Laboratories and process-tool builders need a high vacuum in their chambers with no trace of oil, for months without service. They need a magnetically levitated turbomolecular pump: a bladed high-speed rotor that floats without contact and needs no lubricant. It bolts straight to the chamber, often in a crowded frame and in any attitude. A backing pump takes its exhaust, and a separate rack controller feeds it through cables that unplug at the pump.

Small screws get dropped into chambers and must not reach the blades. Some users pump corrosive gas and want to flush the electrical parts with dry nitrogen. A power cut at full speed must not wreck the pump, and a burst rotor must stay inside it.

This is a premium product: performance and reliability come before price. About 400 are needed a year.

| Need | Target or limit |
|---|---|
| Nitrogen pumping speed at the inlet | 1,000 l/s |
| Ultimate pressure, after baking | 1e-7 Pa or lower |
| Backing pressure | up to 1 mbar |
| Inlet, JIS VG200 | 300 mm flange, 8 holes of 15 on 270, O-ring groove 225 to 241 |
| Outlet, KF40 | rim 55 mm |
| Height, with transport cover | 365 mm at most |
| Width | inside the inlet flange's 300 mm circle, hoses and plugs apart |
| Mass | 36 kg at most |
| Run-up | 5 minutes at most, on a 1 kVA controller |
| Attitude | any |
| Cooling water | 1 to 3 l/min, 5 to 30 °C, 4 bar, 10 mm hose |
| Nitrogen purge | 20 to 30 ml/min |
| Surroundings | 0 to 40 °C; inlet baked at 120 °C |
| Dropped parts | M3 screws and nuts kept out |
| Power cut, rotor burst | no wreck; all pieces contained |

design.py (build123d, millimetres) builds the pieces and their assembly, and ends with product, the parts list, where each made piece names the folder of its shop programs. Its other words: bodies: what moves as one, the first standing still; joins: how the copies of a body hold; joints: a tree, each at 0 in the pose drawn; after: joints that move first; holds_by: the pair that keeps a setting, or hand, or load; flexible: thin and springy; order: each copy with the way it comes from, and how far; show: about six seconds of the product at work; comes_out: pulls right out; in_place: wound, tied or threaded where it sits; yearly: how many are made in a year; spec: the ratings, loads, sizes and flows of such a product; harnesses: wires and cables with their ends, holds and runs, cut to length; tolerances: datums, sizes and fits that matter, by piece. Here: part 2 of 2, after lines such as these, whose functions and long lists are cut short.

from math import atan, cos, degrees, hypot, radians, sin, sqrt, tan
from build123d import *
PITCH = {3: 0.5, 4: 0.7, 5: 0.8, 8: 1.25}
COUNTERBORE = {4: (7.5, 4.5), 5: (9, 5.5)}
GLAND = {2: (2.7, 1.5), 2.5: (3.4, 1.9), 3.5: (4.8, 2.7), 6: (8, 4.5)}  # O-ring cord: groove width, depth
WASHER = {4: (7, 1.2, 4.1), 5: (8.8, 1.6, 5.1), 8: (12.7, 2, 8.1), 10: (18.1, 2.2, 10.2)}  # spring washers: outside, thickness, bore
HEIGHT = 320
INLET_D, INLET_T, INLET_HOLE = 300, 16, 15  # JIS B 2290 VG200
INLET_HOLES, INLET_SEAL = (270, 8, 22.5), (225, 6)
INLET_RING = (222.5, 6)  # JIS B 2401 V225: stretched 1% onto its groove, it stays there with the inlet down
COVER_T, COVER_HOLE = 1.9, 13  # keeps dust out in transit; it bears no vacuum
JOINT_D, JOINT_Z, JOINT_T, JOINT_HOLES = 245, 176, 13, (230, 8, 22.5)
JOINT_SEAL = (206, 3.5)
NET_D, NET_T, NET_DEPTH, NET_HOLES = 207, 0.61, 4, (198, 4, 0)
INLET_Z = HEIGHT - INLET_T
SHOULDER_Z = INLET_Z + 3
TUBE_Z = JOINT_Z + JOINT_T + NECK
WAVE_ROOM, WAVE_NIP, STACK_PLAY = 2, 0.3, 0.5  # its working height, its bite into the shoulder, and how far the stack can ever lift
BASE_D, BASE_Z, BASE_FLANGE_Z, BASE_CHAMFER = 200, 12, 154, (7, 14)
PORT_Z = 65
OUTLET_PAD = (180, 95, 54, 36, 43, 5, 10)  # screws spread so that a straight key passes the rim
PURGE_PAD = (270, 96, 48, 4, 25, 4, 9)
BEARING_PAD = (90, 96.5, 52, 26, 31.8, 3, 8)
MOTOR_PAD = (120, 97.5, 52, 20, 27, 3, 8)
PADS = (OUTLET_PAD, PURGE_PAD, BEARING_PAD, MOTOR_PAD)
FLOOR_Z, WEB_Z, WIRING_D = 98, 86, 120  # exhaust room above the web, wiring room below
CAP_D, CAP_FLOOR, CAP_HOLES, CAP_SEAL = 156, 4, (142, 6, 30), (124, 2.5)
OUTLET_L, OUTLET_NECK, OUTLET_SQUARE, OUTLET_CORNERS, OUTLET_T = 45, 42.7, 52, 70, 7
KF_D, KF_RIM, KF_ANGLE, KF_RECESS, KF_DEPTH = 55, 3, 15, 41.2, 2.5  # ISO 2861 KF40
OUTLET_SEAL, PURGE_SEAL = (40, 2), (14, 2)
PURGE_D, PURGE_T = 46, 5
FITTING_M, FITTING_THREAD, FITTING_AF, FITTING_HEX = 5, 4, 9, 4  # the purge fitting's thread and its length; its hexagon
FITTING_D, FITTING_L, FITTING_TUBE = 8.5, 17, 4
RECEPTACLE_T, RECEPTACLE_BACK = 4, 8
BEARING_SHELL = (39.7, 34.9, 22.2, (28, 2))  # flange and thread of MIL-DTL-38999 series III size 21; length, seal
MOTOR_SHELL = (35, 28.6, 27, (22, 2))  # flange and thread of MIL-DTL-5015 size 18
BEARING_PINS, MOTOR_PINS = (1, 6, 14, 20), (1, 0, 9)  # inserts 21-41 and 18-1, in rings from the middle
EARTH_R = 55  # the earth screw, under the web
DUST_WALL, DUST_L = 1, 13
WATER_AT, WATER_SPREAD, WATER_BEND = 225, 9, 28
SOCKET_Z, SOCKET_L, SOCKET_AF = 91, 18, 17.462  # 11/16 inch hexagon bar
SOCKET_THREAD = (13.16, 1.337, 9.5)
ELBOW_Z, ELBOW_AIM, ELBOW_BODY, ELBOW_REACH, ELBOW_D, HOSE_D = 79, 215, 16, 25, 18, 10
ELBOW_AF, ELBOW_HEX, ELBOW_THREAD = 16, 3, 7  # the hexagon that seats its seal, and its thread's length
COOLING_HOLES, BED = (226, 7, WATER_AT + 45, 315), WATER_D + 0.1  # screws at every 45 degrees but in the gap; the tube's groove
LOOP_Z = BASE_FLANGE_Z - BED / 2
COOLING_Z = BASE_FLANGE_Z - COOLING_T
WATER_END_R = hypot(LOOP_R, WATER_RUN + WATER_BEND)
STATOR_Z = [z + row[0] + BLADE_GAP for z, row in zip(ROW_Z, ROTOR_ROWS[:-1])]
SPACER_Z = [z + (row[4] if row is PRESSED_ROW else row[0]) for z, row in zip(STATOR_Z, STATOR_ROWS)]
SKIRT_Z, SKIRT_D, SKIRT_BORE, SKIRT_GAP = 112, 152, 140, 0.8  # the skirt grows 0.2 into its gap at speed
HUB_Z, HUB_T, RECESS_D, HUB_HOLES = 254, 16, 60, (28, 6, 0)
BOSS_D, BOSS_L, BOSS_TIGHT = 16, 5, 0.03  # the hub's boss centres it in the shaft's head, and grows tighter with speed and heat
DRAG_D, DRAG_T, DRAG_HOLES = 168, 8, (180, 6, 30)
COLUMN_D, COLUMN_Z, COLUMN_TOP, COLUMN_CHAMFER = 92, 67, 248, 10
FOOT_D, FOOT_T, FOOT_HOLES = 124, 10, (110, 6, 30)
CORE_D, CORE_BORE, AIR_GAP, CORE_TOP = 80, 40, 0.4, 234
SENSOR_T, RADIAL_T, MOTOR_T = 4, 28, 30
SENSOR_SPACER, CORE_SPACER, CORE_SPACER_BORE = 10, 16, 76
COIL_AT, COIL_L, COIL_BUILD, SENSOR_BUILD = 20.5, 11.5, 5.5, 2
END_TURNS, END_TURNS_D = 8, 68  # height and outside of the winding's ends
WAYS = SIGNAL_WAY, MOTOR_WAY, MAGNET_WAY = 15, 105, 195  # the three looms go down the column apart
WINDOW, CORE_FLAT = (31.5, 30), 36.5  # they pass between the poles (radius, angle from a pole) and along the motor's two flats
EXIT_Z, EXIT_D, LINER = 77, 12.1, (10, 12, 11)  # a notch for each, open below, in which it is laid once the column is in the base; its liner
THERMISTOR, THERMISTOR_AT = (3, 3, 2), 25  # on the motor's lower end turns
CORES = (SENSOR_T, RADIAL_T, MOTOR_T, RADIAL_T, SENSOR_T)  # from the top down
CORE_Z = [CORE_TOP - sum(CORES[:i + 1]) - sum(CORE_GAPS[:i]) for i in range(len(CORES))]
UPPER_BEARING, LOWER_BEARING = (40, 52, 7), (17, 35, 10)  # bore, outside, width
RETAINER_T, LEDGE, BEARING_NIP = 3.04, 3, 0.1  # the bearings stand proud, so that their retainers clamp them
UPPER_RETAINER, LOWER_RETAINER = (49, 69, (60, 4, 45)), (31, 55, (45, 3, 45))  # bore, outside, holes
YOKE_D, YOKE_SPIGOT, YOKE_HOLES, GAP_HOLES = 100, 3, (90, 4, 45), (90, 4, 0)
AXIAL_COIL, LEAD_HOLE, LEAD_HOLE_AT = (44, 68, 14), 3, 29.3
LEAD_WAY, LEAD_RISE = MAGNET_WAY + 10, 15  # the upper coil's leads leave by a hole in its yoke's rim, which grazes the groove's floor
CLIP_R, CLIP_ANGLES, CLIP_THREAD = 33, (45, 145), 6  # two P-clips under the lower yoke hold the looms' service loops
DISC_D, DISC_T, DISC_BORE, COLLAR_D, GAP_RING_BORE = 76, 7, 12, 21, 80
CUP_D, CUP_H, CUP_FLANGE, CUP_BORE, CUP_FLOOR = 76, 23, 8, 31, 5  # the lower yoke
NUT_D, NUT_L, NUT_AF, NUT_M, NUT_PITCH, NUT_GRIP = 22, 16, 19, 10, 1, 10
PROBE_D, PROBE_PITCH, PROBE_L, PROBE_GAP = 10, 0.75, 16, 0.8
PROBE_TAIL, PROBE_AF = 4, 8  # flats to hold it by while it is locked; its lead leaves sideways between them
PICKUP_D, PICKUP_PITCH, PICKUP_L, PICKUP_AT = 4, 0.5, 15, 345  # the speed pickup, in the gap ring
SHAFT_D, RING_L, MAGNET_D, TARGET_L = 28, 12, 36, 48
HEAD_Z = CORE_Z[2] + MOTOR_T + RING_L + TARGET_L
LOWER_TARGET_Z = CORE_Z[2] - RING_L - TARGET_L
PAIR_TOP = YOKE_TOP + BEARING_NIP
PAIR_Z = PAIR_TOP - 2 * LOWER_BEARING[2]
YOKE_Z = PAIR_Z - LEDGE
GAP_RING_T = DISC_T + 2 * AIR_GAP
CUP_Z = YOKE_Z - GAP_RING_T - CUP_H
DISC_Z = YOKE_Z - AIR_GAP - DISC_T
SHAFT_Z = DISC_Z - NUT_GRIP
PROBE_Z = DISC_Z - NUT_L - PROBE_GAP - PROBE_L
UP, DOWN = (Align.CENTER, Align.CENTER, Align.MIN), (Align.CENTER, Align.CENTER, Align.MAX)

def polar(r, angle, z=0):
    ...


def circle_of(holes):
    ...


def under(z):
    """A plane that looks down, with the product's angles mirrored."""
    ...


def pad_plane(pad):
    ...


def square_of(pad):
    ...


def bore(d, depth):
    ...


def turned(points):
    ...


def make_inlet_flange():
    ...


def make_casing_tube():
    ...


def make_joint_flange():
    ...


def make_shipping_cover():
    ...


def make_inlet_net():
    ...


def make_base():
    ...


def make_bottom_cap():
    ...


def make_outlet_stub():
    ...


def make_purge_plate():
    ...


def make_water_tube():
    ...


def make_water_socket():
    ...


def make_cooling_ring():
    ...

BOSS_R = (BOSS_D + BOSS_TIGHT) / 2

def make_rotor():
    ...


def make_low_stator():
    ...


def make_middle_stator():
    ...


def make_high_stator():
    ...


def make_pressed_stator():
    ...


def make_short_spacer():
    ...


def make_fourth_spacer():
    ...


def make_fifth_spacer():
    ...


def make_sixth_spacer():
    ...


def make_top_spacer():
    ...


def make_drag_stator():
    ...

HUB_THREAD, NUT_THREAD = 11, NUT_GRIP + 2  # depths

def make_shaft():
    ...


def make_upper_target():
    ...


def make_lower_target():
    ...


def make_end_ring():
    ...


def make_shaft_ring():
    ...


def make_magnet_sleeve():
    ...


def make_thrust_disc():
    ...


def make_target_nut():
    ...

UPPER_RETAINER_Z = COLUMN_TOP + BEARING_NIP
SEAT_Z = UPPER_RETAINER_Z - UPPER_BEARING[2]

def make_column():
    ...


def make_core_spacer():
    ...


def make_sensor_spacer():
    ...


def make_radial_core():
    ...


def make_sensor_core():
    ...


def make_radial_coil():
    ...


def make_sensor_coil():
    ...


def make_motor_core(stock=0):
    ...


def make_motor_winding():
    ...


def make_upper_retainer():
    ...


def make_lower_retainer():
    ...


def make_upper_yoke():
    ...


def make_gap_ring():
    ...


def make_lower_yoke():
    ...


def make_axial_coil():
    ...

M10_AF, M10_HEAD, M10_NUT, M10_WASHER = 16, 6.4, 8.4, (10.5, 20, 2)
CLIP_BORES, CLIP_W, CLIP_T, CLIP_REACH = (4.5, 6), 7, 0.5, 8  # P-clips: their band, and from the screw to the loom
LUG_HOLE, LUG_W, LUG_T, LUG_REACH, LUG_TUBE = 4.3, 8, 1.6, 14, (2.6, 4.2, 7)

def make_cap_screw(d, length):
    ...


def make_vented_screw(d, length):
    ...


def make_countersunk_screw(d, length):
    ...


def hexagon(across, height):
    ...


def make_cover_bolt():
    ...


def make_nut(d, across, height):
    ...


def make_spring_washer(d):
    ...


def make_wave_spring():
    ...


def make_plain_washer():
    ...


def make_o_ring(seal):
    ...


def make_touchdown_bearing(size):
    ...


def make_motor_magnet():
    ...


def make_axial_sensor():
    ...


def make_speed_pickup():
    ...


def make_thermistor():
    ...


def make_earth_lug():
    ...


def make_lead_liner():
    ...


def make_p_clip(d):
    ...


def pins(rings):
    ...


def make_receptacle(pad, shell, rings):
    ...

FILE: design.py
def make_receptacle_cap(shell):
    r, w = shell[1] / 2 - 0.02, DUST_WALL
    length = min(DUST_L, shell[2] - RECEPTACLE_T - 4)
    return turned([(0, 0), (r, 0), (r, -length), (r + w, -length), (r + w, 0), (r + w + 2, 0), (r + w + 2, w), (0, w)])


def make_outlet_cap():
    r, w = KF_D / 2, DUST_WALL
    return turned([(0, 0), (r + 0.1, 0), (r + 0.1, -KF_RIM), (r - 0.4, -KF_RIM - 0.2), (r + 0.1, -KF_RIM - 1.5),
                   (r + 0.5 + w, -KF_RIM - 1.5), (r + 0.5 + w, w), (r + w, w + 0.5), (0, w + 0.5)])


def make_elbow():
    neck = SOCKET_Z - ELBOW_Z + ELBOW_THREAD
    barrel = turned([(0, 0), (ELBOW_BODY / 2 - 0.3, 0), (ELBOW_BODY / 2 - 0.3, 10), (ELBOW_D / 2 - 0.5, 12), (ELBOW_D / 2 - 0.5, ELBOW_REACH - 9),
                     (ELBOW_D / 2, ELBOW_REACH - 9), (ELBOW_D / 2, ELBOW_REACH - 3), (HOSE_D / 2 + 1, ELBOW_REACH - 3), (HOSE_D / 2 + 1, ELBOW_REACH - 1.5),
                     (ELBOW_BODY / 2, ELBOW_REACH - 1.5), (ELBOW_BODY / 2, ELBOW_REACH), (0, ELBOW_REACH)])
    with BuildPart() as elbow:
        Box(ELBOW_BODY, ELBOW_BODY, ELBOW_BODY)
        chamfer(elbow.edges(), 1.5)
        Cylinder(SOCKET_THREAD[0] / 2, neck, align=UP)
        with Locations((0, 0, SOCKET_Z - ELBOW_Z - ELBOW_HEX)):
            add(hexagon(ELBOW_AF, ELBOW_HEX))
        with Locations(Plane.YZ):
            add(barrel)
        with Locations((0, 0, neck)):
            bore(7, neck + 3)
        with Locations(Plane.YZ.offset(ELBOW_REACH)):
            bore(HOSE_D + 0.1, ELBOW_REACH - 6)
            bore(7, ELBOW_REACH)
    return elbow.part


def make_purge_fitting():
    with BuildPart() as fitting:  # its orifice, too fine to draw, lies in the wall between the two bores
        add(hexagon(FITTING_AF, FITTING_HEX))
        Cylinder(FITTING_D / 2, FITTING_L, align=UP)
        Cylinder(FITTING_M / 2, FITTING_THREAD, align=DOWN)
        with Locations((0, 0, FITTING_L)):
            bore(FITTING_TUBE + 0.1, 11)
        with Locations(under(-FITTING_THREAD)):
            bore(2, 6)
    return fitting.part


# ---------------------------------------------------------------- assembly
def at(z, angle=0):
    return Location((0, 0, z), (0, 0, angle))


def around(holes, z, below=False):
    return [Pos(place.position) * at(z) * Rot(180 * below, 0, 0) for place in circle_of(holes)]


def on_pad(pad, z):
    return pad_plane(pad).location * at(z)


def pad_screws(pad, z):
    return [on_pad(pad, z) * place for place in square_of(pad)]


def sunk(seal):
    """How far an O-ring's middle lies under the face that closes its groove."""
    return GLAND[seal[1]][1] / 2


def coil_places(i):
    return [at(CORE_Z[i] + CORES[i] / 2, CORE_TURN + 90 * k) * Plane.YZ.offset(COIL_AT).location for k in range(4)]


CORE_TURN = SIGNAL_WAY - WINDOW[1]  # the cores' windows lie over the exits
THERMISTOR_PLACE = (THERMISTOR_AT, CORE_TURN + 45, CORE_Z[2] - END_TURNS)  # between two coils
CLIPS = [at(CUP_Z, angle) * Pos(CLIP_R, 0) * Rot(180, 0, 0) for angle in CLIP_ANGLES]
PICKUP_PLACE = (DISC_D / 2 + PROBE_GAP, PICKUP_AT, DISC_Z + DISC_T / 2)
EARTH = Plane(polar(EARTH_R, MOTOR_PAD[0], WEB_Z), x_dir=polar(1, MOTOR_PAD[0] + 90), z_dir=(0, 0, -1))
WATER_ENDS = [WATER_AT - WATER_SPREAD, WATER_AT + WATER_SPREAD]
COVER_BOLTS = (INLET_HOLES[0], 4, INLET_HOLES[2] + 45)

if __name__ == "__main__":
    pressed, low, middle, high = make_pressed_stator(), make_low_stator(), make_middle_stator(), make_high_stator()
    short_spacer, core_spacer, sensor_spacer, shaft_ring = make_short_spacer(), make_core_spacer(), make_sensor_spacer(), make_shaft_ring()
    radial_core, sensor_core, radial_coil, sensor_coil = make_radial_core(), make_sensor_core(), make_radial_coil(), make_sensor_coil()
    axial_coil, lower_bearing, liner = make_axial_coil(), make_touchdown_bearing(LOWER_BEARING), make_lead_liner()
    socket, elbow, bolt, nut = make_water_socket(), make_elbow(), make_cover_bolt(), make_nut(10, M10_AF, M10_NUT)
    screw = {size: make_cap_screw(*size) for size in [(3, 6), (3, 10), (4, 12), (4, 25), (5, 16), (5, 20), (8, 30)]}
    vented_screw = {size: make_vented_screw(*size) for size in [(4, 12), (5, 25)]}
    sunk_screw = {size: make_countersunk_screw(*size) for size in [(3, 8), (3, 20)]}
    washer, plain_washer = {d: make_spring_washer(d) for d in WASHER}, make_plain_washer()
    assembly = Compound(children=[
        at(0) * make_base(),  # Base-1
        at(0) * make_bottom_cap(),  # Bottom cap-1
        at(BASE_Z - sunk(CAP_SEAL)) * make_o_ring(CAP_SEAL),  # Cap O-ring-1
        *[p * screw[5, 16] for p in around(CAP_HOLES, COUNTERBORE[5][1], True)],  # Cap screw
        at(JOINT_Z) * make_joint_flange(),  # Joint flange-1
        at(TUBE_Z) * make_casing_tube(),  # Casing tube-1
        at(INLET_Z) * make_inlet_flange(),  # Inlet flange-1
        at(JOINT_Z - sunk(JOINT_SEAL)) * make_o_ring(JOINT_SEAL),  # Casing O-ring-1
        *[p * washer[8] for p in around(JOINT_HOLES, JOINT_Z + JOINT_T)],  # Casing washer
        *[p * screw[8, 30] for p in around(JOINT_HOLES, JOINT_Z + JOINT_T + WASHER[8][1])],  # Casing screw
        at(HEIGHT - NET_DEPTH) * make_inlet_net(),  # Inlet net-1
        *[p * screw[3, 6] for p in around(NET_HOLES, HEIGHT - NET_DEPTH + NET_T)],  # Net screw
        at(HEIGHT - sunk(INLET_SEAL)) * make_o_ring(INLET_RING),  # Inlet O-ring-1
        at(HEIGHT) * make_shipping_cover(),  # Shipping cover-1
        *[p * bolt for p in around(COVER_BOLTS, HEIGHT + COVER_T)],  # Cover bolt
        *[p * plain_washer for p in around(COVER_BOLTS, INLET_Z, True)],  # Plain washer
        *[p * washer[10] for p in around(COVER_BOLTS, INLET_Z - M10_WASHER[2], True)],  # Cover washer
        *[p * nut for p in around(COVER_BOLTS, INLET_Z - M10_WASHER[2] - WASHER[10][1], True)],  # Cover nut
        on_pad(OUTLET_PAD, 0) * make_outlet_stub(),  # Outlet stub-1
        on_pad(OUTLET_PAD, sunk(OUTLET_SEAL)) * make_o_ring(OUTLET_SEAL),  # Outlet O-ring-1
        *[p * washer[5] for p in pad_screws(OUTLET_PAD, OUTLET_T)],  # Outlet washer
        *[p * screw[5, 16] for p in pad_screws(OUTLET_PAD, OUTLET_T + WASHER[5][1])],  # Outlet screw
        on_pad(OUTLET_PAD, OUTLET_L) * make_outlet_cap(),  # Outlet cap-1
        on_pad(PURGE_PAD, 0) * make_purge_plate(),  # Purge plate-1
        on_pad(PURGE_PAD, PURGE_T) * make_purge_fitting(),  # Purge fitting-1
        on_pad(PURGE_PAD, sunk(PURGE_SEAL)) * make_o_ring(PURGE_SEAL),  # Purge O-ring-1
        *[p * washer[4] for p in pad_screws(PURGE_PAD, PURGE_T)],  # Purge washer
        *[p * screw[4, 12] for p in pad_screws(PURGE_PAD, PURGE_T + WASHER[4][1])],  # Purge screw
        on_pad(BEARING_PAD, 0) * make_receptacle(BEARING_PAD, BEARING_SHELL, BEARING_PINS),  # Control receptacle-1
        on_pad(BEARING_PAD, sunk(BEARING_SHELL[3])) * make_o_ring(BEARING_SHELL[3]),  # Control O-ring-1
        on_pad(BEARING_PAD, BEARING_SHELL[2]) * make_receptacle_cap(BEARING_SHELL),  # Yellow cap-1
        on_pad(MOTOR_PAD, 0) * make_receptacle(MOTOR_PAD, MOTOR_SHELL, MOTOR_PINS),  # Power receptacle-1
        on_pad(MOTOR_PAD, sunk(MOTOR_SHELL[3])) * make_o_ring(MOTOR_SHELL[3]),  # Power O-ring-1
        on_pad(MOTOR_PAD, MOTOR_SHELL[2]) * make_receptacle_cap(MOTOR_SHELL),  # Red cap-1
        *[p * screw[3, 10] for pad in (BEARING_PAD, MOTOR_PAD) for p in pad_screws(pad, RECEPTACLE_T)],  # Receptacle screw
        EARTH.location * make_earth_lug(),  # Earth lug-1
        EARTH.location * at(LUG_T) * washer[4],  # Earth washer-1
        EARTH.location * at(LUG_T + WASHER[4][1]) * screw[4, 12],  # Earth screw-1
        at(LOOP_Z) * make_water_tube(),  # Water tube-1
        *[at(SOCKET_Z, a) * Pos(WATER_END_R, 0) * socket for a in WATER_ENDS],  # Water socket
        *[Pos(polar(WATER_END_R, a)) * at(ELBOW_Z, ELBOW_AIM) * elbow for a in WATER_ENDS],  # Elbow
        at(COOLING_Z) * make_cooling_ring(),  # Cooling ring-1
        *[p * sunk_screw[3, 20] for p in around(COOLING_HOLES, COOLING_Z, True)],  # Ring screw
        at(SKIRT_Z) * make_drag_stator(),  # Drag stator-1
        *[p * vented_screw[4, 12] for p in around(DRAG_HOLES, JOINT_Z - COUNTERBORE[4][1])],  # Drag screw
        *[at(z, a) * pressed for z in STATOR_Z[:4] for a in (0, 180)],  # Pressed stator
        *[at(STATOR_Z[4], a) * low for a in (0, 180)],  # Low stator
        *[at(STATOR_Z[5], a) * middle for a in (0, 180)],  # Middle stator
        *[at(STATOR_Z[6], a) * high for a in (0, 180)],  # High stator
        *[at(z) * short_spacer for z in SPACER_Z[:3]],  # Short spacer
        at(SPACER_Z[3]) * make_fourth_spacer(),  # Fourth spacer-1
        at(SPACER_Z[4]) * make_fifth_spacer(),  # Fifth spacer-1
        at(SPACER_Z[5]) * make_sixth_spacer(),  # Sixth spacer-1
        at(SPACER_Z[6]) * make_top_spacer(),  # Top spacer-1
        at(SHOULDER_Z - WAVE_ROOM) * make_wave_spring(),  # Wave spring-1
        at(COLUMN_Z) * make_column(),  # Column-1
        *[p * screw[5, 20] for p in around(FOOT_HOLES, FLOOR_Z + FOOT_T)],  # Column screw
        *[at(CORE_Z[i], CORE_TURN) * sensor_core for i in (0, 4)],  # Sensor core
        *[p * sensor_coil for i in (0, 4) for p in coil_places(i)],  # Sensor coil
        *[at(CORE_Z[i], CORE_TURN) * radial_core for i in (1, 3)],  # Radial core
        *[p * radial_coil for i in (1, 3) for p in coil_places(i)],  # Radial coil
        at(CORE_Z[2], SIGNAL_WAY) * make_motor_core(),  # Motor core-1
        at(CORE_Z[2], SIGNAL_WAY) * make_motor_winding(),  # Motor winding-1
        Pos(polar(*THERMISTOR_PLACE)) * at(0, THERMISTOR_PLACE[1]) * make_thermistor(),  # Thermistor-1
        at(CORE_Z[2] + MOTOR_T, SIGNAL_WAY) * core_spacer,  # Core spacer-1
        at(CORE_Z[2], SIGNAL_WAY) * Rot(180, 0, 0) * core_spacer,  # Core spacer-2
        *[at(CORE_Z[i] - SENSOR_SPACER) * sensor_spacer for i in (0, 3)],  # Sensor spacer
        *[at(EXIT_Z, way) * Plane.YZ.offset(YOKE_D / 2 - 0.5 - LINER[2]).location * liner for way in WAYS],  # Lead liner
        at(SEAT_Z) * make_touchdown_bearing(UPPER_BEARING),  # Upper touchdown bearing-1
        at(UPPER_RETAINER_Z) * make_upper_retainer(),  # Upper retainer-1
        *[p * sunk_screw[3, 8] for p in around(UPPER_RETAINER[2], UPPER_RETAINER_Z + RETAINER_T) + around(LOWER_RETAINER[2], PAIR_TOP + RETAINER_T)],  # Retainer screw
        at(YOKE_Z) * make_upper_yoke(),  # Upper yoke-1
        *[at(PAIR_Z + k * LOWER_BEARING[2]) * lower_bearing for k in (0, 1)],  # Lower touchdown bearing
        at(PAIR_TOP) * make_lower_retainer(),  # Lower retainer-1
        at(YOKE_Z - GAP_RING_T) * make_gap_ring(),  # Gap ring-1
        Plane(polar(*PICKUP_PLACE), z_dir=polar(1, PICKUP_AT)).location * make_speed_pickup(),  # Speed pickup-1
        at(CUP_Z) * make_lower_yoke(),  # Lower yoke-1
        at(YOKE_Z + AXIAL_COIL[2]) * Rot(180, 0, 0) * axial_coil,  # Axial coil-1
        at(CUP_Z + CUP_H - AXIAL_COIL[2]) * axial_coil,  # Axial coil-2
        *[p * screw[4, 25] for p in around(YOKE_HOLES, YOKE_Z + COUNTERBORE[4][1], True) + around(GAP_HOLES, CUP_Z + CUP_H - CUP_FLANGE, True)],  # Yoke screw
        CLIPS[0] * make_p_clip(CLIP_BORES[0]),  # Sensor clip-1
        CLIPS[1] * make_p_clip(CLIP_BORES[1]),  # Magnet clip-1
        *[p * at(2 * CLIP_T) * screw[3, 6] for p in CLIPS],  # Clip screw
        at(PROBE_Z, PICKUP_AT - 90) * make_axial_sensor(),  # Axial sensor-1
        at(CUP_Z) * Rot(180, 0, 0) * make_nut(PROBE_D, M10_AF, 5),  # Sensor nut-1
        at(SHAFT_Z) * make_shaft(),  # Shaft-1
        at(HEAD_Z - TARGET_L) * make_upper_target(),  # Upper target-1
        at(LOWER_TARGET_Z) * make_lower_target(),  # Lower target-1
        *[at(z) * shaft_ring for z in (CORE_Z[2] + MOTOR_T, CORE_Z[2] - RING_L)],  # Shaft ring
        at(LOWER_TARGET_Z - RING_L) * make_end_ring(),  # End ring-1
        at(CORE_Z[2]) * make_motor_magnet(),  # Motor magnet-1
        at(CORE_Z[2]) * make_magnet_sleeve(),  # Magnet sleeve-1
        at(DISC_Z) * make_thrust_disc(),  # Thrust disc-1
        at(DISC_Z - NUT_L) * make_target_nut(),  # Target nut-1
        at(SKIRT_Z) * make_rotor(),  # Rotor-1
        *[p * washer[5] for p in around(HUB_HOLES, HUB_Z + HUB_T)],  # Rotor washer
        *[p * vented_screw[5, 25] for p in around(HUB_HOLES, HUB_Z + HUB_T + WASHER[5][1])],  # Rotor screw
    ])


# ---------------------------------------------------------------- product
def copies(name, last, first=1):
    return [f"{name}-{k}" for k in range(first, last + 1)]


def put(names, way=(0, 0, 1), travel=40):
    return {"put": names if isinstance(names, list) else [names], "from": list(way), "travel": travel}


def made(material, finish, *names, **more):
    return {name: {"folder": name.lower().replace(" ", "_"), "material": material, "finish": finish, **more} for name in names}


def stainless(standard):
    return {"bought": standard, "material": "stainless steel 304", "finish": "stainless steel"}


def fkm(seal):
    return {"bought": "ORING {}x{}".format(*seal), "material": "rubber FKM", "finish": "black rubber"}


def thread(male, d, pitch, start, end):
    return [{"male": male, "d": d, "pitch": pitch, "from": [0, 0, start], "to": [0, 0, end]}]


# ---------------------------------------------------------------- wiring
# PTFE wire, soldered at both ends under PTFE sleeves, and glued with vacuum-grade epoxy: no plug lies in the vacuum.
# A place is (radius, angle, height), a way (outward, anticlockwise, up)
RING_R, RING_DROP, FLAT_R, LOOM_R = 36.2, 1.2, 38, 55.5  # under a core's back iron; on the motor's flats; in the wiring room
CONTROL_CUPS = ("Control receptacle-1", BEARING_PAD, dict(zip("tsrqpnmkjihgfedcbaZYXWVUTSRPNMLKJHGFEDCBA", pins(BEARING_PINS))))
POWER_CUPS = ("Power receptacle-1", MOTOR_PAD, dict(zip("JIHGFEDCBA", pins(MOTOR_PINS))))
POLES, CLIP_NAMES = ("X+", "Y+", "X-", "Y-"), ("Sensor clip", "Magnet clip")
MAGNET_PINS = {  # drive and return, on one half of the insert; the drive's colour, twisted with a white return
    "upper X+": ("AB", "brown"), "upper Y+": ("CD", "red"), "upper X-": ("RS", "orange"), "upper Y-": ("TU", "yellow"), "upper Z": ("rs", "pink"),
    "lower X+": ("VW", "green"), "lower Y+": ("XY", "blue"), "lower X-": ("hi", "violet"), "lower Y-": ("jk", "grey"), "lower Z": ("Zm", "black")}
BRIDGE = [  # opposite sensor coils lie in series across the carrier: net, the two coil ends on it, and pin and colour for the upper and lower ring
    ("carrier", "X+.1", "Y+.1", "F red", "K brown"), ("carrier return", "X-.2", "Y-.2", "G black", "L grey"),
    ("X", "X+.2", "X-.1", "H yellow", "M pink"), ("Y", "Y+.2", "Y-.1", "J blue", "N green")]


def heading(angle, out=0, on=0, up=0):
    return list((Vector(polar(out, angle, up)) + polar(on, angle + 90)).normalized())


def end(copy, by, place, way, pitch=1, **more):
    return {"on": copy, "by": by, "at": polar(*place), "out": heading(place[1], *way), "pitch": pitch, **more}


def cups(receptacle, letters):
    """The wires are led out through the port and soldered before the receptacle is screwed on."""
    copy, pad, insert = receptacle
    places = [pad_plane(pad).from_local_coords((*insert[pin], -RECEPTACLE_BACK)) for pin in letters]
    return {"on": copy, "by": "solder", "at": list(sum(places, Vector()) / len(places)), "out": polar(-1, pad[0]),
            "pins": dict(zip(letters, map(list, places))), "fitted_in_place": True}


def hold(place, way=(0, 0, -1), **more):
    return {"at": polar(*place), "along": heading(place[1], *way), **more}


def glued(copy, after, *where):
    return hold(*where, by="glue", on=copy, after=after)


def clipped(k):
    place = (CLIP_R + CLIP_REACH, CLIP_ANGLES[k], CUP_Z - CLIP_T - CLIP_BORES[k] / 2)
    return hold(place, (0, 1), by=f"{CLIP_NAMES[k]}-1", after=f"Clip screw-{k + 1}")


def run(*via, cover="twisted"):
    return {"via": [list(polar(*p)) if isinstance(p, tuple) else p for p in via], "cover": cover}


def coil_rings(kind, cores, way):
    """Ends, holds and runs of both rings of four coils. Two arms lead round under each core, clear of the shaft, toward the loom's way."""
    ends, holds, runs = {}, {}, []
    for n, (level, i) in enumerate(zip(("upper", "lower"), cores)):
        core, wound, z = f"{kind} core-{n + 1}", f"{kind} coil-{4 * n + 4}", CORE_Z[i] - RING_DROP
        for arm, side, pole in ((f"{level} left", 1, way - WINDOW[1]), (f"{level} right", -1, way - WINDOW[1] + 90)):
            for angle, via in ((pole - 90 * side, (31, (RING_R, pole - 72 * side, z), f"{arm} back")), (pole, (11, arm))):
                k = (angle - CORE_TURN) % 360 // 90
                ends[f"{level} {POLES[k]}"] = end(f"{kind} coil-{4 * n + k + 1}", "solder", (COIL_AT + COIL_L + 0.1, angle - 5 * side, z), (2, 5 * side), row=[0, 0, 1], after=wound)
                runs += [run(f"{level} {POLES[k]}", *via)]
            holds[f"{arm} back"], holds[arm] = [glued(core, wound, (RING_R, pole + turn * side, z), (0, side)) for turn in (-45, 12)]
            runs += [run(f"{arm} back", 37, (RING_R, pole - 18 * side, z), arm)]
    return ends, holds, runs


def way_out(way):
    """Glue in the last window and in the liner takes any pull off the coils; it leaves both open for the purge gas."""
    liner = f"Lead liner-{WAYS.index(way) + 1}"
    return {"throat": glued("Sensor core-2", "@Sensor core-2", (WINDOW[0], way, CORE_Z[4] + SENSOR_T / 2)),
            "liner": glued(liner, liner, (CORE_D / 2 + 3, way, EXIT_Z - 3), (1, 0))}


def on_flat(angle):
    return glued("Motor core-1", "@Motor core-1", (FLAT_R, angle, CORE_Z[2] + MOTOR_T / 2))


def magnet_loom(a=MAGNET_WAY):
    """The axial coils' leads join it only at the clip: with that undone, both yokes lift out still wired."""
    ends, holds, runs = coil_rings("Radial", (1, 3), a)
    ends["upper Z"] = end("Axial coil-1", "solder", (LEAD_HOLE_AT + 2, LEAD_WAY, YOKE_Z + AXIAL_COIL[2]), (3, 0, 1), after="Axial coil-1")
    ends["lower Z"] = end("Axial coil-2", "solder", (LEAD_HOLE_AT, LEAD_WAY, CUP_Z + CUP_H - AXIAL_COIL[2]), (0, 0, -1), after="Axial coil-2")
    ends["control"] = cups(CONTROL_CUPS, "".join(pair for pair, _ in MAGNET_PINS.values()))
    holds |= {"left flat": on_flat(a - 2.5), "right flat": on_flat(a + 2.5), "window": hold((WINDOW[0], a, CORE_Z[3] + RADIAL_T - 2)), **way_out(a), "clip": clipped(1)}
    runs += [run("upper left", 36, "left flat", 35, "window"), run("upper right", 50, "right flat", 35, "window"),
             run("window", 38.5, "throat"), run("lower left", 19, "throat"), run("lower right", 34, "throat"), run("throat", 23, "liner"),
             run("liner", 105, (LOOM_R + 1, a, 62), (LOOM_R, a - 2, 38), (50, a - 22, 17), "clip", cover="white braid"),
             run("upper Z", 115, (YOKE_D / 2, LEAD_WAY, YOKE_Z + LEAD_RISE), (LOOM_R, LEAD_WAY, 54), (LOOM_R, a + 6, 32), (47, a - 15, 13), "clip"),
             run("lower Z", 55, (LEAD_HOLE_AT, LEAD_WAY, CUP_Z - 1), (35, a - 10, 11), "clip"),
             run("clip", 110, (48, 112, 17), (LOOM_R, 96, 38), (65, 95, 63), "control", cover="white braid")]
    wires = [[f"{coil} {net}", f"{coil}.{k + 1}", f"control.{pair[k]}", f"AWG24 PTFE {(colour, 'white')[k]}", 1.8 if "Z" in coil else 1.5]
             for coil, (pair, colour) in MAGNET_PINS.items() for k, net in enumerate(("drive", "return"))]
    return {"name": "Bearing magnets", "after": "Yoke screw-8", "ends": ends, "holds": holds, "runs": runs, "wires": wires}


def sensor_loom(a=SIGNAL_WAY):
    """On the far side from the magnets' leads. Outside the column its braid is of metal, a screen that the clip earths."""
    ends, holds, runs = coil_rings("Sensor", (0, 4), a)
    ends["thermistor"] = end("Thermistor-1", "lead", (THERMISTOR_AT + THERMISTOR[0] / 2, THERMISTOR_PLACE[1], THERMISTOR_PLACE[2] - 1), (1, 0))
    ends["speed"] = end("Speed pickup-1", "lead", (PICKUP_PLACE[0] + PICKUP_L, *PICKUP_PLACE[1:]), (1, 0))
    ends["axial"] = end("Axial sensor-1", "lead", (PROBE_D / 2, PICKUP_AT, PROBE_Z + PROBE_TAIL / 2), (1, 0))
    ends["control"] = cups(CONTROL_CUPS, "FGHJKLMNabcdef")
    holds |= {"top window": hold((WINDOW[0], a, CORE_Z[1] + RADIAL_T - 2)), "flat": on_flat(a),
              "window": hold((WINDOW[0], a, CORE_Z[3] + RADIAL_T - 2)), **way_out(a), "clip": clipped(0)}
    runs += [run("upper left", 18, "top window"), run("upper right", 33, "top window"), run("thermistor", 15, "window"),
             run("top window", 59, (WINDOW[0], a, CORE_Z[1]), "flat", 35, "window", 38.5, "throat", 24, "liner"), run("lower left", 23, "liner"), run("lower right", 39, "liner"),
             run("liner", 100, (LOOM_R + 1, a - 2, 62), (LOOM_R, a - 8, 38), (48, a + 4, 17), "clip", cover="grey braid"),
             run("speed", 75, (LOOM_R + 2, PICKUP_AT + 3, 36), (48, a - 8, 14), "clip"), run("axial", 60, (25, PICKUP_AT + 8, 10), "clip", cover=None),
             run("clip", 105, (48, 70, 17), (LOOM_R, 84, 38), (65, 85, 63), "control", cover="grey braid")]
    wires = [[f"{level} {net}", start, f"{level} {to}", f"AWG28 PTFE {cup[2:]}", 0.06] for net, one, other, *both in BRIDGE
             for level, cup in zip(("upper", "lower"), both) for start, to in ((f"control.{cup[0]}", one), (f"{level} {one}", other))]
    wires += [[f"{unit} {k + 1}", f"{unit}.{k + 1}", f"control.{pair[k]}", f"AWG28 PTFE {(colour, 'white')[k]}", 0.01]
              for unit, pair, colour in (("speed", "cd", "violet"), ("thermistor", "ef", "orange")) for k in (0, 1)]
    coax = {"kind": "coax RG178", "d": 1.8, "from": "axial", "to": "control", "cores": [["axial gap", "1", "a", "white", 0.02], ["axial screen", "2", "b", "grey", 0.02]]}
    return {"name": "Sensors", "after": "Yoke screw-8", "ends": ends, "holds": holds, "runs": runs, "wires": wires, "cables": [coax]}

def motor_loom(a=MOTOR_WAY):
    """A free pin lies between each two phases, against flashover in thin gas; the slack for soldering hangs under the port."""
    ends = {"winding": end("Motor winding-1", "lead", (WINDOW[0] - 1, a, CORE_Z[2] - END_TURNS), (0, 0, -1), 1.7, row=heading(a, on=1)), "power": cups(POWER_CUPS, "BDF")}
    runs = [run("winding", 48.5, "throat", 23, "liner"),
            run("liner", 120, (LOOM_R + 1, a, 62), (LOOM_R, a, 44), (LOOM_R, a + 12, 32), (LOOM_R, a + 22, 46), (64, 121, 61), "power", cover="white braid")]
    wires = [[net, f"winding.{k + 1}", f"power.{pin}", f"AWG18 PTFE {colour}", 4.75] for k, (net, pin, colour) in enumerate(zip("UVW", "BDF", ("red", "white", "black")))]
    return {"name": "Motor", "after": "Lead liner-2", "ends": ends, "holds": way_out(a), "runs": runs, "wires": wires}


def earth_lead():
    lug = {"on": "Earth screw-1", "drawn": "Earth lug-1", "by": "ring M4", "at": list(EARTH.from_local_coords((LUG_REACH, 0, LUG_TUBE[1] / 2))), "out": list(EARTH.x_dir)}
    return {"name": "Earth", "after": "Earth screw-1", "ends": {"lug": lug, "power": cups(POWER_CUPS, "J")},
            "runs": [run("lug", 115, (LOOM_R, 160, 82), (LOOM_R, 168, 74), (LOOM_R, 158, 66), (LOOM_R, 132, 66), (66, 122, 66), "power", cover=None)],
            "wires": [["PE", "lug.1", "power.J", "1.5 mm2 PTFE green-yellow"]]}


ABOVE, BELOW = (0, 0, 1), (0, 0, -1)
SHAFT_PARTS = ["Upper target-1", "Shaft ring-1", "@magnet", "Shaft ring-2", "Lower target-1", "End ring-1"]
CORE_SPACERS = ["Sensor spacer-1", "Core spacer-1", "Core spacer-2", "Sensor spacer-2"]
WOUND_CORES = [("Sensor core-1", copies("Sensor coil", 4)), ("Radial core-1", copies("Radial coil", 4)), ("Motor core-1", ["Motor winding-1"]),
               ("Radial core-2", copies("Radial coil", 8, 5)), ("Sensor core-2", copies("Sensor coil", 8, 5))]
HALVES = copies("Pressed stator", 8) + copies("Low stator", 2) + copies("Middle stator", 2) + copies("High stator", 2)
SPACERS = copies("Short spacer", 3) + ["Fourth spacer-1", "Fifth spacer-1", "Sixth spacer-1", "Top spacer-1"]
OUTWARD = {pad: polar(1, pad[0]) for pad in PADS}
BOLT_PITCH, COVER_LIFT = 1.5, 120
NUT_OFF = 360 * 13  # a nut leaves its bolt after thirteen turns
NUT_AWAY = NUT_OFF + 360 * COVER_LIFT / BOLT_PITCH
HOSE_MOUTHS = [list(Vector(polar(WATER_END_R, a, ELBOW_Z)) + polar(ELBOW_REACH - 2, ELBOW_AIM)) for a in WATER_ENDS]
COVER_OFF = {f"nut {k}": NUT_OFF for k in range(1, 5)}
LIFTED = {"cover": COVER_LIFT, **dict.fromkeys(COVER_OFF, NUT_AWAY)}

product = {
    "name": "Magnetically levitated turbomolecular pump",
    "yearly": 400,
    "pieces": {
        **made("stainless steel 304", "stainless steel", "Inlet flange", "Casing tube", "Joint flange", "Inlet net", "Outlet stub", "Purge plate",
               "Water tube", "Water socket", "Upper retainer", "Lower retainer", "Gap ring"),
        **made("aluminium 6061-T6", "aluminium", "Base", "Bottom cap", "Cooling ring", "Column", "Core spacer", "Sensor spacer", "Drag stator", "Low stator",
               "Middle stator", "High stator", "Short spacer", "Fourth spacer", "Fifth spacer", "Sixth spacer", "Top spacer"),
        **made("aluminium 5052-H32", "aluminium", "Shipping cover", "Pressed stator"),
        **made("aluminium 7075-T6", "aluminium", "Rotor"),
        **made("alloy steel 42CrMo4", "ground steel", "Shaft", threads=thread(True, NUT_M, NUT_PITCH, 0, NUT_GRIP - 1)),
        **made("alloy steel 42CrMo4", "nickel", "Target nut", threads=thread(False, NUT_M, NUT_PITCH, NUT_L, NUT_L - NUT_THREAD)),
        **made("alloy steel 42CrMo4", "nickel", "Thrust disc"),
        **made("mild steel S235", "nickel", "Upper yoke", "Lower yoke"),
        **made("titanium grade 5", "titanium", "Magnet sleeve", "Shaft ring", "End ring"),
        **made("electrical steel M270-35A", "grey epoxy", "Upper target", "Lower target", "Radial core", "Sensor core", "Motor core"),
        **made("copper winding", "copper", "Radial coil", "Sensor coil", "Axial coil", "Motor winding"),
        "Motor magnet": {"bought": "SmCo ring magnet 36 x 28.04 x 30, two poles, ground inside and out", "material": "magnet SmCo", "finish": "steel", "grams": 100},
        "Upper touchdown bearing": {"bought": "dry ball bearing 40 x 52 x 7, stainless rings, Si3N4 balls", "material": "stainless steel 440C", "finish": "ground steel", "grams": 30},
        "Lower touchdown bearing": {"bought": "dry angular contact ball bearing 17 x 35 x 10, stainless rings, Si3N4 balls, preloaded pair ground to 20.00 +-0.01 overall", "material": "stainless steel 440C", "finish": "ground steel", "grams": 36},
        "Axial sensor": {"bought": "eddy-current gap sensor M10 x 0.75, side lead, 2 mm range, 0.1 W", "material": "stainless steel 304", "finish": "stainless steel", "grams": 7,
                         "threads": thread(True, PROBE_D, PROBE_PITCH, PROBE_L, PROBE_TAIL)},
        "Speed pickup": {"bought": "eddy-current speed sensor M4 x 0.5, 2 mm range, 100 kHz, 0.05 W", "material": "stainless steel 304", "finish": "stainless steel", "grams": 1.2,
                         "threads": thread(True, PICKUP_D, PICKUP_PITCH, 0, PICKUP_L)},
        "Thermistor": {"bought": "NTC thermistor 10 kOhm, ceramic case 3 x 3 x 2, to 200 C", "material": "alumina", "finish": "white plastic", "grams": 0.1},
        "Wave spring": {"bought": "wave spring 201.4 x 195.4 x 0.76, 14 waves, free height 3, 620 N at 2", "material": "stainless spring steel 301",
                        "finish": "stainless steel", "grams": 11, "flexible": True},
        **{name: {**stainless(f"vented socket cap screw M{d} x {length}"), "threads": thread(True, d, PITCH[d], 0, -length)}
           for name, d, length in (("Rotor screw", 5, 25), ("Drag screw", 4, 12))},
        "Control receptacle": {"bought": "hermetic receptacle, MIL-DTL-38999 series III, insert 21-41, 41 pins, 5 A", "material": "stainless steel 304", "finish": "nickel", "grams": 110},
        "Power receptacle": {"bought": "hermetic receptacle, MIL-DTL-5015, insert 18-1, 10 pins, 13 A", "material": "stainless steel 304", "finish": "nickel", "grams": 100},
        "Earth lug": {"bought": "bare ring terminal 2.5 mm2, M4", "material": "copper, tinned", "finish": "tin", "grams": 1.2},
        "Lead liner": {"bought": "PEEK tube 12 x 10, cut 11 long", "material": "PEEK", "finish": "#c8b898 plastic", "grams": 0.4},
        **{name: {**stainless(f"P-clip {d} mm, band {CLIP_W} x {CLIP_T}, unlined, rounded edges, M3"), "grams": 1} for name, d in zip(CLIP_NAMES, CLIP_BORES)},
        "Yellow cap": {"bought": "push-on dust cap, shell 21", "material": "LDPE", "finish": "#e0d010 plastic", "grams": 2},
        "Red cap": {"bought": "push-on dust cap, shell 18", "material": "LDPE", "finish": "#d01828 plastic", "grams": 2},
        "Outlet cap": {"bought": "snap-on dust cap KF40", "material": "LDPE", "finish": "#e4e6ee plastic", "grams": 5, "flexible": True},
        "Elbow": {"bought": "push-in elbow G1/4 with face seal, 10 mm tube, swivelling, stainless, 10 bar", "material": "stainless steel 316", "finish": "stainless steel", "grams": 40,
                  "threads": thread(True, *SOCKET_THREAD[:2], SOCKET_Z - ELBOW_Z, SOCKET_Z - ELBOW_Z + ELBOW_THREAD)},
        "Purge fitting": {"bought": "push-in fitting M5 with FKM face seal, 4 mm tube, stainless, 0.05 mm orifice behind a filter", "material": "stainless steel 316",
                          "finish": "stainless steel", "grams": 7, "threads": thread(True, FITTING_M, PITCH[FITTING_M], 0, -FITTING_THREAD)},
        "Inlet O-ring": fkm(INLET_RING), "Casing O-ring": fkm(JOINT_SEAL), "Cap O-ring": fkm(CAP_SEAL), "Outlet O-ring": fkm(OUTLET_SEAL),
        "Purge O-ring": fkm(PURGE_SEAL), "Control O-ring": fkm(BEARING_SHELL[3]), "Power O-ring": fkm(MOTOR_SHELL[3]),
        **{name: stainless(standard) for name, standard in {
            "Casing screw": "ISO4762 M8x30", "Cap screw": "ISO4762 M5x16", "Outlet screw": "ISO4762 M5x16", "Column screw": "ISO4762 M5x20",
            "Purge screw": "ISO4762 M4x12", "Earth screw": "ISO4762 M4x12", "Yoke screw": "ISO4762 M4x25",
            "Net screw": "ISO4762 M3x6", "Clip screw": "ISO4762 M3x6", "Receptacle screw": "ISO4762 M3x10", "Retainer screw": "ISO10642 M3x8", "Ring screw": "ISO10642 M3x20",
            "Cover bolt": "ISO4017 M10x35", "Cover nut": "ISO4032 M10", "Plain washer": "ISO7089 M10", "Sensor nut": "ISO4035 M10x0.75",
            "Cover washer": "spring lock washer M10, DIN 127 B", "Casing washer": "spring lock washer M8, DIN 7980",
            "Outlet washer": "spring lock washer M5, DIN 7980", "Rotor washer": "spring lock washer M5, DIN 7980",
            "Purge washer": "spring lock washer M4, DIN 7980", "Earth washer": "spring lock washer M4, DIN 7980"}.items()},
    },
    "bodies": {
        "frame": ["Base-1"],
        "rotor": ["Shaft-1", "Rotor-1", "Motor magnet-1", "Magnet sleeve-1", "Thrust disc-1", "Target nut-1", "Upper target-1", "Lower target-1",
                  "End ring-1", *copies("Shaft ring", 2), *copies("Rotor screw", 6), *copies("Rotor washer", 6)],
        "cover": ["Shipping cover-1", *copies("Cover bolt", 4)],
        **{f"nut {k}": [f"Cover nut-{k}", f"Cover washer-{k}", f"Plain washer-{k}"] for k in range(1, 5)},
    },
    "joins": [
        # Square butt seams, TIG, a pass from the vacuum side and one from outside that fuse the whole wall; bored and polished flush
        ["Casing tube-1", "Inlet flange-1", "weld"], ["Casing tube-1", "Joint flange-1", "weld"],
        *[[name, "Water tube-1", "solder"] for name in copies("Water socket", 2)],  # silver brazed by torch
        ["Cooling ring-1", "Water tube-1", "glue"],  # potted flush in heat-conducting epoxy
        *[[name, "Shaft-1", "press"] for name in ("Upper target-1", "Lower target-1", "End ring-1")],  # shrunk at 150 C, the ring at 200 C, onto the bare shaft, out of dry ice
        ["Rotor-1", "Shaft-1", "press"], ["Thrust disc-1", "Shaft-1", "press"],  # drawn home: out of dry ice by the six screws, and, warm, by the nut
        ["Magnet sleeve-1", "Motor magnet-1", "press"],
        *[[name, "Shaft-1", "glue"] for name in ("Motor magnet-1", *copies("Shaft ring", 2))],  # and shut in between the targets
        ["Target nut-1", "Shaft-1", "glue"], ["Speed pickup-1", "Gap ring-1", "glue"],  # thread locker of vacuum grade
        *[[coil, core, "glue"] for core, coils in WOUND_CORES for coil in coils],  # vacuum-grade epoxy
        ["Thermistor-1", "Motor winding-1", "glue"],
        *[[core, "Column-1", "press"] for core, _ in WOUND_CORES],  # shrunk in together, lined up on a keyed mandrel
        ["Axial coil-1", "Upper yoke-1", "glue"], ["Axial coil-2", "Lower yoke-1", "glue"],
        *[[name, "Column-1", "glue"] for name in copies("Lead liner", 3)],
        *[[name, "Column-1", "press"] for name in copies("Core spacer", 2)],  # shrunk in with the cores, so that their notches stay on the motor's flats
        ["Yellow cap-1", "Control receptacle-1", "press"], ["Red cap-1", "Power receptacle-1", "press"], ["Outlet cap-1", "Outlet stub-1", "snap"],
        *[[bolt, "Shipping cover-1", "rests"] for bolt in copies("Cover bolt", 4)],
        *[[f"{a}-{k}", f"{b}-{k}", "rests"] for k in range(1, 5) for a, b in (("Plain washer", "Cover washer"), ("Cover washer", "Cover nut"))],
    ],
    "joints": [
        {"name": "rotor", "type": "hinge", "on": "frame", "moves": "rotor", "at": [0, 0, CORE_Z[2]], "axis": BELOW},
        {"name": "cover", "type": "slide", "on": "frame", "moves": "cover", "at": [0, 0, HEIGHT], "axis": ABOVE, "range": [0, COVER_LIFT],
         "comes_out": True, "holds_by": "hand", "after": dict.fromkeys(COVER_OFF, NUT_AWAY)},
        *[{"name": f"nut {k + 1}", "type": "screw", "on": "cover", "moves": f"nut {k + 1}", "at": list(place.position), "axis": BELOW,
           "pitch": BOLT_PITCH, "range": [0, NUT_AWAY], "comes_out": True} for k, place in enumerate(around(COVER_BOLTS, INLET_Z))],
    ],
    "tolerances": {"Rotor": {"features": [{"at": [BOSS_R, 0, HUB_Z - BOSS_L / 2 - SKIRT_Z], "size": "h6"}]},
                   "Column": {"features": [{"at": [CORE_D / 2, 0, CORE_Z[2] - COLUMN_Z], "size": "H6"}]}},
    "harnesses": [magnet_loom(), sensor_loom(), motor_loom(), earth_lead()],  # supply, fuses and the trips on heat and speed are in the separate controller
    "order": [
        {"group": "magnet", "steps": [put("Motor magnet-1"), put("Magnet sleeve-1")]},
        # The built-up shaft is ground between centres and takes the rotor. With disc and nut fitted and match-marked, the whole is balanced
        # in its two planes to 1 g mm each; disc and nut then come off, and go back on their marks in the pump, where the balance is trimmed at speed.
        {"group": "rotor", "steps": [put("Shaft-1"), *[put(name, BELOW, 210) for name in SHAFT_PARTS],
                                     put("Rotor-1", ABOVE, 170), put(copies("Rotor washer", 6), ABOVE, 70), put(copies("Rotor screw", 6), ABOVE, 70)]},
        *[{"group": core, "steps": [put(core), {"put": coils, "in_place": "wound"}, *[put("Thermistor-1", BELOW)] * (core == "Motor core-1")]}
          for core, coils in WOUND_CORES],
        # The cores are stacked on the keyed mandrel, top one first; the leads of those before are threaded through each and glued down.
        # The wired stack is clamped there and tested, and the hot column goes over it
        {"group": "column", "steps": [
            put("@Sensor core-1"), *[put(name, BELOW) for spacer, (core, _) in zip(CORE_SPACERS, WOUND_CORES[1:]) for name in (spacer, "@" + core)],
            put("Column-1", ABOVE, 180), put("Upper touchdown bearing-1"), put("Upper retainer-1"), put(copies("Retainer screw", 4))]},
        # An axial coil gets its leads first; they are drawn through the yoke's hole as it goes over the coil
        {"group": "upper magnet", "steps": [
            put("Axial coil-1"), put("Upper yoke-1"), put("Lower touchdown bearing-1"), put("Lower touchdown bearing-2"),
            put("Lower retainer-1"), put(copies("Retainer screw", 7, 5))]},
        {"group": "probe", "steps": [put("Axial sensor-1"), put("Sensor nut-1")]},
        {"group": "lower magnet", "steps": [put("Axial coil-2"), put("Lower yoke-1", BELOW), put("@probe", BELOW)]},
        {"group": "gap ring", "steps": [put("Gap ring-1"), put("Speed pickup-1", polar(1, PICKUP_AT))]},
        {"group": "water line", "steps": [put("Water tube-1"), put(copies("Water socket", 2), BELOW), put("Cooling ring-1", BELOW, 90), put(copies("Elbow", 2), BELOW)]},
        {"group": "casing", "steps": [put("Inlet flange-1"), put("Casing tube-1", BELOW), put("Joint flange-1", BELOW)]},
        put("Base-1"), *[put(f"Earth {name}-1", BELOW, 90) for name in ("lug", "washer", "screw")],
        put("@water line", BELOW, 160), put(copies("Ring screw", COOLING_HOLES[1]), BELOW, 160),
        put("@column", ABOVE, 130), put(copies("Column screw", 6), ABOVE, 180), put("Drag stator-1", ABOVE, 150), put(copies("Drag screw", 6), ABOVE, 100),
        put(copies("Lead liner", 3), BELOW, 80),  # the looms hang down the column's bore until now; a liner is slid over each
        put("@upper magnet", BELOW, 70), put(copies("Yoke screw", 4), BELOW, 70), put("@rotor", ABOVE, 230),
        put("Thrust disc-1", BELOW, 50), put("Target nut-1", BELOW), put("@gap ring", BELOW), put("@lower magnet", BELOW), put(copies("Yoke screw", 8, 5), BELOW, 50),
        put("Control O-ring-1", OUTWARD[BEARING_PAD]), put("Control receptacle-1", OUTWARD[BEARING_PAD]), put(copies("Receptacle screw", 4), OUTWARD[BEARING_PAD]),
        put("Power O-ring-1", OUTWARD[MOTOR_PAD]), put("Power receptacle-1", OUTWARD[MOTOR_PAD]), put(copies("Receptacle screw", 8, 5), OUTWARD[MOTOR_PAD]),
        put([f"{name}-1" for name in CLIP_NAMES], BELOW), put(copies("Clip screw", 2), BELOW),  # the slack that the soldering needed is drawn back and clipped
        put("Cap O-ring-1", BELOW), put("Bottom cap-1", BELOW), put(copies("Cap screw", 6), BELOW),
        *[step for i, spacer in enumerate(SPACERS) for step in (put(HALVES[2 * i], (0, 1, 0), 130), put(HALVES[2 * i + 1], (0, -1, 0), 130), put(spacer, ABOVE, 130))],
        put("Wave spring-1"), put("Casing O-ring-1", ABOVE, 140), put("@casing", ABOVE, 140),
        *[{"put": [f"{name}-{k + 1}"], "path": [[0, 0, 35], polar(60, JOINT_HOLES[2] + 45 * k)]} for name in ("Casing washer", "Casing screw") for k in range(8)],
        put("Inlet net-1"), put(copies("Net screw", 4)),
        {"group": "outlet", "steps": [put("Outlet stub-1"), put("Outlet O-ring-1", (1, 0, 0))]}, put("@outlet", OUTWARD[OUTLET_PAD]),
        *[{"put": [f"{name}-{k + 1}"], "path": [[-20, 0, 0], [0, 0.7 * place.position.Y, 0.7 * (place.position.Z - PORT_Z)], [-60, 0, 0]]}
          for name in ("Outlet washer", "Outlet screw") for k, place in enumerate(pad_screws(OUTLET_PAD, 0))],
        {"group": "purge port", "steps": [put("Purge plate-1"), put("Purge fitting-1", OUTWARD[PURGE_PAD])]},
        *[put(names, OUTWARD[PURGE_PAD]) for names in ("Purge O-ring-1", "@purge port", copies("Purge washer", 4), copies("Purge screw", 4))],
        put("Outlet cap-1", OUTWARD[OUTLET_PAD]), put("Yellow cap-1", OUTWARD[BEARING_PAD]), put("Red cap-1", OUTWARD[MOTOR_PAD]),
        put("Inlet O-ring-1"), put("Shipping cover-1"), put(copies("Cover bolt", 4)),
        *[put(copies(name, 4), BELOW, 30) for name in ("Plain washer", "Cover washer", "Cover nut")],
    ],
    "show": [{"move": COVER_OFF, "seconds": 1}, {"move": LIFTED, "seconds": 1}, {"move": {"rotor": 1440}, "seconds": 4, "steady": True}],
    "spec": {
        "size": [INLET_D, INLET_D, None], "grams": 32000, "rpm": 36000, "watts": 700, "mbar": 1e-9, "bake_c": 120, "range_c": [0, 40],  # watts while running up
        "hot": {"Motor winding-1": 70, "Casing tube-1": 120},  # running; baking under a heater jacket
        "mates": [["Inlet flange-1", "PCD 270"], ["Inlet flange-1", "VG200 flange", [0, 0, HEIGHT], ABOVE],
                  ["Outlet stub-1", "KF40 flange", list(on_pad(OUTLET_PAD, OUTLET_L).position), OUTWARD[OUTLET_PAD]]],
        "vacuum": ["Inlet flange-1", "Casing tube-1", "Joint flange-1", "Base-1", "Bottom cap-1", "Outlet stub-1", "Purge plate-1"],
        "wetted": ["Water tube-1", *copies("Water socket", 2), *copies("Elbow", 2)],
        "flows": [{"of": "water", "bar": 4, "in": HOSE_MOUTHS[0], "out": HOSE_MOUTHS[1], "bore": 5},
                  {"of": "nitrogen", "in": [0, 0, HEIGHT - 2], "out": list(on_pad(OUTLET_PAD, OUTLET_L - 5).position), "open": LIFTED}],
        "loads": [{"in": "Water tube-1", "bar": 4}, {"joint": "rotor", "newton_metres": 0.3}],
    },
}
